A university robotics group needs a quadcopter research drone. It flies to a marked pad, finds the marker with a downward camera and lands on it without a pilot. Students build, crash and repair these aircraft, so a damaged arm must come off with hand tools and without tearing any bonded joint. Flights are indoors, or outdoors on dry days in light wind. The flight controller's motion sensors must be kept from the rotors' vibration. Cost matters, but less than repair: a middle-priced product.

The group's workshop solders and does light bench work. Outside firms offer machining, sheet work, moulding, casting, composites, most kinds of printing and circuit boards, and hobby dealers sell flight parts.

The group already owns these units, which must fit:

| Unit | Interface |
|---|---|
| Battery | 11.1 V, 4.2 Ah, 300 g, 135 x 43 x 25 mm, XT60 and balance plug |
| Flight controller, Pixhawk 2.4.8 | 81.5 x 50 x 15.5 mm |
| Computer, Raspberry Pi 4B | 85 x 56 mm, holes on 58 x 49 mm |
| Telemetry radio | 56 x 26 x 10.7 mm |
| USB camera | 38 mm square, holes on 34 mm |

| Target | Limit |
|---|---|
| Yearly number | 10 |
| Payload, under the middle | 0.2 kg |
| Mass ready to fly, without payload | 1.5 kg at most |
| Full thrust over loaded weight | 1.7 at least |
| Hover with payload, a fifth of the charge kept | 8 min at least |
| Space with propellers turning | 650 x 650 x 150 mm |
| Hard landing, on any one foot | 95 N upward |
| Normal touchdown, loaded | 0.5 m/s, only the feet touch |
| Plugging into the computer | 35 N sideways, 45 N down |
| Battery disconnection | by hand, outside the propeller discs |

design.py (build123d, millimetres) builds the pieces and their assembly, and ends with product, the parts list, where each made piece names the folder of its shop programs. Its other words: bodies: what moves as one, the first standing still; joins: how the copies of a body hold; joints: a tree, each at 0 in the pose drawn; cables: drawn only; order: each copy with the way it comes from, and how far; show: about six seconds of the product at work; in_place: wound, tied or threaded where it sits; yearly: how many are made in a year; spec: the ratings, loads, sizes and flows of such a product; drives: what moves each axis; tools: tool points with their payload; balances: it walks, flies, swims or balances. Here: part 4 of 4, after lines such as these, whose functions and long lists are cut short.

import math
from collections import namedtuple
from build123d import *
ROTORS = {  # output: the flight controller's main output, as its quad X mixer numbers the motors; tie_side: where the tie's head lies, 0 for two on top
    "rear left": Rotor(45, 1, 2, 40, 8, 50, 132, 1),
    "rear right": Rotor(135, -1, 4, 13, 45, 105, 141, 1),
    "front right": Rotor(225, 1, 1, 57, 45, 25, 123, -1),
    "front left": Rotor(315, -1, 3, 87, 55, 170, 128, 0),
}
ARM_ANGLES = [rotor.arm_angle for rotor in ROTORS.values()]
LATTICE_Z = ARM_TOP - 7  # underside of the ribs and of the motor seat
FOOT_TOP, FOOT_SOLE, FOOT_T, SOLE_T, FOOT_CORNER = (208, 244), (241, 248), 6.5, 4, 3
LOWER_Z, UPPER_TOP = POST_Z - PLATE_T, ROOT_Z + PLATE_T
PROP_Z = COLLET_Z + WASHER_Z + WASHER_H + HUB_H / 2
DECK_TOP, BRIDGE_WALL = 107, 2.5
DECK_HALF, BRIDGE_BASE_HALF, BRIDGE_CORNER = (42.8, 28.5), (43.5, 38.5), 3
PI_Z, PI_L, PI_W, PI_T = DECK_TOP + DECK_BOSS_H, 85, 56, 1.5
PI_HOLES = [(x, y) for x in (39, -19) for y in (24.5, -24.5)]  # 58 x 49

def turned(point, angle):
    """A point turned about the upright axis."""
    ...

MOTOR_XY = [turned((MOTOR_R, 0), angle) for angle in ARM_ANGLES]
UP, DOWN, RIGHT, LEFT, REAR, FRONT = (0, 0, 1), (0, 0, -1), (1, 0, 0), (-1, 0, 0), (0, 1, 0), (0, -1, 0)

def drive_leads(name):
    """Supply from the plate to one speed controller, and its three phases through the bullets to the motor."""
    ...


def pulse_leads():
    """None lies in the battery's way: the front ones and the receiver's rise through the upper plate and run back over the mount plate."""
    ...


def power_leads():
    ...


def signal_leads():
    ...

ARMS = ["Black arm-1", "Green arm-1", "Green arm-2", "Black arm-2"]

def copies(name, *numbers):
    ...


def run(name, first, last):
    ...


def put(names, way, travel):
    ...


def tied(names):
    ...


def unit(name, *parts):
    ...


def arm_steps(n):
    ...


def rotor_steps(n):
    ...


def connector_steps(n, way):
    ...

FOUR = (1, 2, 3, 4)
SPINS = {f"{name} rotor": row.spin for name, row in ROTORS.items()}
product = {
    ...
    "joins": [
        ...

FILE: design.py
        *[[pad_name, face, "glue"] for pad_name, faces in {
            "Mount pad-1": ("Upper plate-1", "Mount plate-1"),
            "Thin pad-1": ("Cradle plate-1", "Flight controller case-1"),
            "Thin pad-2": ("Lower plate-1", "Insulating film-1"),
            "Insulating film-1": ("Protection board heat sinks-1",),
            "Tie base-1": ("Protection board heat sinks-1",),
            "Land potting-1": ("Protection board-1",),
            "Module pad-1": ("Lower plate-1", "Power module sleeve-1"),
            "Module pad-2": ("Lower plate-1", "Receiver case-1"),
            "Module pad-3": ("Lower plate-1",),  # the film stays on the payload's side of these two
            "Module pad-4": ("Lower plate-1",),
            "Regulator pad-1": ("Power module sleeve-1", "Regulator board-1"),
            "Regulator tape-1": ("Lower plate-1", "Power module sleeve-1", "Regulator board-1"),
            "Radio pad-1": ("Computer bridge-1", "Radio case-1"),
            "Battery pad-1": ("Lower plate-1",),
            "Battery stop-1": ("Lower plate-1",),
        }.items() for face in faces],
        *[[sleeve_name, f"XT60 plug-{n}", "glue"] for n, size in ((1, "Short"), (2, "Long")) for sleeve_name in copies(f"{size} lead sleeve", 1, 2)],
        ["Buzzer-1", "Flight controller case-1", "glue"],
        ["Buffer capacitor-1", "Upper plate-1", "glue"],  # in neutral-cure silicone, which then covers its tabs
        *[[f"Speed controller spreader-{n}", f"Speed controller board-{n}", "glue"] for n in FOUR],
        ["Camera lens-1", "Camera board-1", "glue"],
        *[[part, "Computer board-1", "solder"] for part in unit("Computer", "sockets", "latches", "header pins")],
        *[[part, "Regulator board-1", "solder"] for part in unit("Regulator", "chips", "terminals")],
        *[[part, "Protection board-1", "solder"] for part in unit("Protection board", "terminals")],
        # Plugs and cards hold by their spring contacts and come out by hand
        *[[f"XT60 plug-{n}", f"XT60 socket-{n}", "press"] for n in (1, 2, 3)],
        *[[plug, "Flight controller board-1", "press"] for plug in run("Servo plug", 1, 5)],
        *[[f"{plug} plug shell-1", "Computer sockets-1", "press"] for plug in ("Camera", "Link", "Supply")],
        ["Micro plug shell-1", "Flight controller case-1", "press"],  # its socket is on the board, behind this opening
        ["Jumper plug-1", "Computer header pins-1", "press"],
        ["Memory card-1", "Flight controller board-1", "press"],
        ["Memory card-2", "Computer sockets-1", "press"],
    ],
    "joints": [{"name": rotor, "type": "hinge", "on": "frame", "moves": rotor, "at": [*xy, PROP_Z], "axis": [0, 0, 1]} for rotor, xy in zip(SPINS, MOTOR_XY)],
    # 1000 rpm/V is 0.0095 N m/A: 10 A steady, 13 A for a minute; 7,500 rpm with this propeller
    "drives": [{"joint": rotor, "by": [f"Motor stator-{n}", f"Motor magnets-{n}"], "rated": 0.09, "peak": 0.12, "speed": 45000, "brake": False}
               for n, rotor in zip(FOUR, SPINS)],
    "tools": [{"on": "Lower plate-1", "at": [0, 0, LOWER_Z], "payload_kg": 0.2}],
    "balances": True,

    # 11.1 V, 16 A in hover, 52 A in bursts, in 14 AWG: battery, XT60, the protection board's pigtail, XT60, power module, lower plate.
    # The board switches minus, between its battery and load lands; the taped red stub is the minus of its spare charging lead.
    # Plus passes the board, insulated all the way: red from the battery's XT60 to the capped splice, green from there to the second XT60.
    # The board senses the cells and takes its own supply, under 1 mA, through the balance plug alone, from which no path leads to the plus rail.
    # 11.1 V, 13 A each: plate to the four 30 A speed controllers in 18 AWG; three phases through bullets to each motor. No brakes or encoders: they read back EMF.
    # 5.3 V, 3 A from the power module, with its voltage and current signals: flight controller, and from it the buzzer and the receiver.
    # 5.1 V, 3 A from the regulator, which a yellow and a black lead feed through a 5 A fuse on the plate and the third XT60: by a second such pair to the buffer capacitor,
    # from there to the computer by USB-C, and from it the camera by USB and the radio by the header.
    # Pulse leads from the flight controller's main outputs to the speed controllers, as its quad X mixer wants them: 1 front right and 2 rear left (anticlockwise),
    # 3 front left and 4 rear right (clockwise). The blue USB cable links computer and flight controller.
    # Stop: on the transmitter's motor-cut switch the flight controller stops all four motors. With the rotors still, parting the battery's XT60,
    # which lies outside their discs, breaks both poles and cuts every rail. It is parted before the balance plug, and mated before it too.
    "cables": [cable for name in ROTORS for cable in drive_leads(name)] + pulse_leads() + power_leads() + signal_leads(),
    # The leads are soldered to the lower plate and the joints lacquered before the arms go on, and each other cable is laid with the unit that it joins
    "order": [
        {"put": ["Lower plate-1"]},
        *[step for n in FOUR for step in arm_steps(n)],
        put(run("Frame screw", 1, 6), DOWN, 15),
        put("Camera bracket-1", DOWN, 15),
        put(copies("Long frame screw", 1, 2), DOWN, 15),
        put(run("Camera spacer", 1, 4), DOWN, 10),
        put(unit("Camera", "board", "lens"), DOWN, 15),
        put(run("Camera screw", 1, 4), DOWN, 15),
        put(["Battery pad-1", "Battery stop-1", "Module pad-1", "Module pad-2"], UP, 10),
        put(unit("Power module", "sleeve", "board"), UP, 12),
        put("Regulator pad-1", UP, 10),
        put(unit("Regulator", "board", "chips", "terminals"), UP, 15),
        {"put": ["Regulator tape-1"], "in_place": "wound"},
        put(unit("Receiver", "case", "board"), UP, 12),
        put(["Thin pad-2", *copies("Module pad", 3, 4)], DOWN, 10),
        {"group": "protection", "steps": [
            {"put": ["Protection board-1", *unit("Protection board", "heat sinks", "terminals")]},
            put("Insulating film-1", UP, 10),
            put("Tie base-1", DOWN, 10),
            tied(["Pigtail tie-1"]),
            {"put": ["Land potting-1"], "in_place": "poured"},
        ]},
        put("@protection", DOWN, 15),
        tied(copies("Board tie", 1, 2)),
        put("Upper plate-1", UP, 20),
        put(run("Frame screw", 7, 19), UP, 15),
        put("Mount pad-1", UP, 10),
        {"group": "mount", "steps": [{"put": ["Mount plate-1"]}, put(run("Damper", 1, 4), UP, 15), put("Cradle plate-1", UP, 15)]},
        put("@mount", UP, 20),
        put("Thin pad-1", UP, 10),
        put(unit("Flight controller", "case", "board", "sockets", "case screws"), UP, 20),
        put("Memory card-1", FRONT, 20),
        put("Buzzer-1", UP, 15),
        *[put(plug, REAR, 15) for plug in run("Servo plug", 1, 5)],
        put("Buffer capacitor-1", UP, 20),
        put(unit("Micro plug", "shell", "grip"), LEFT, 15),
        {"group": "bridge", "steps": [
            {"put": ["Computer bridge-1"]},
            put(run("Insert", 26, 29), UP, 10),
            put("Insert-25", DOWN, 10),
            {"group": "radio", "steps": [{"put": unit("Radio", "case", "board", "aerial")}, put("Radio pad-1", DOWN, 10)]},
            {"put": ["@radio"], "path": [[0, 0, 0.5], [30, 0, 0]]},
        ]},
        put("@bridge", UP, 50),
        put(run("Long frame screw", 3, 5), UP, 50),
        put("Frame screw-20", DOWN, 45),
        put(unit("Computer", "board", "sockets", "chips", "latches", "header pins"), UP, 15),
        put(run("Computer screw", 1, 4), UP, 20),
        put("Memory card-2", RIGHT, 20),
        put("Jumper plug-1", UP, 15),
        put(unit("Camera plug", "shell", "grip"), LEFT, 20),
        put(unit("Link plug", "shell", "grip"), LEFT, 20),
        put(unit("Supply plug", "shell", "grip"), REAR, 20),
        put(copies("Receiver aerial", 1), turned(RIGHT, 315), 5),
        put(copies("Receiver aerial", 2), turned(RIGHT, 315), 5),
        tied(copies("Aerial tie", 1, 2)),
        put(unit("Battery", "sleeve", "cells"), FRONT, 170),  # its leads trail behind it
        tied(["Battery strap-1"]),
        tied(["Payload strap-1"]),
        put(run("Bullet connector", 1, 12), DOWN, 20),
        *[step for n, way in ((1, DOWN), (2, LEFT), (3, LEFT)) for step in connector_steps(n, way)],
        put("Balance plug-1", UP, 15),
        {"put": [*copies("Short lead sleeve", 1, 2), *copies("Long lead sleeve", 1, 2), "Cable ferrite-1"], "in_place": "threaded"},
        {"put": ["Taped splice-1", "Plus splice-1", *copies("Taped joint", 1, 2)], "in_place": "wound"},
        *[step for n in FOUR for step in rotor_steps(n)],
    ],
    "show": [
        {"move": {rotor: 360 * spin for rotor, spin in SPINS.items()}, "seconds": 2},
        {"move": {rotor: 2880 * spin for rotor, spin in SPINS.items()}, "seconds": 4, "steady": True},
    ],
    "spec": {
        "grams": 1300,
        "volts": 11.1,
        "loads": [
            *[{"on": arm_name, "newtons": 15, "way": UP, "at": [*xy, LATTICE_Z]} for arm_name, xy in zip(ARMS, MOTOR_XY)],  # twice the full thrust
            *[{"on": arm_name, "newtons": 95, "way": UP, "at": turned((sum(FOOT_SOLE) / 2, 0, 0), angle)}
              for arm_name, angle in zip(ARMS, ARM_ANGLES)],  # a hard landing on one foot
            {"on": "Computer bridge-1", "newtons": 35, "way": RIGHT, "at": [-DECK_HALF[0], 0, DECK_TOP]},  # pushing a USB plug home
            {"on": "Computer bridge-1", "newtons": 45, "way": DOWN, "at": [*PI_HOLES[1], PI_Z]},  # a thumb that presses a plug onto the header
        ],
    },
}
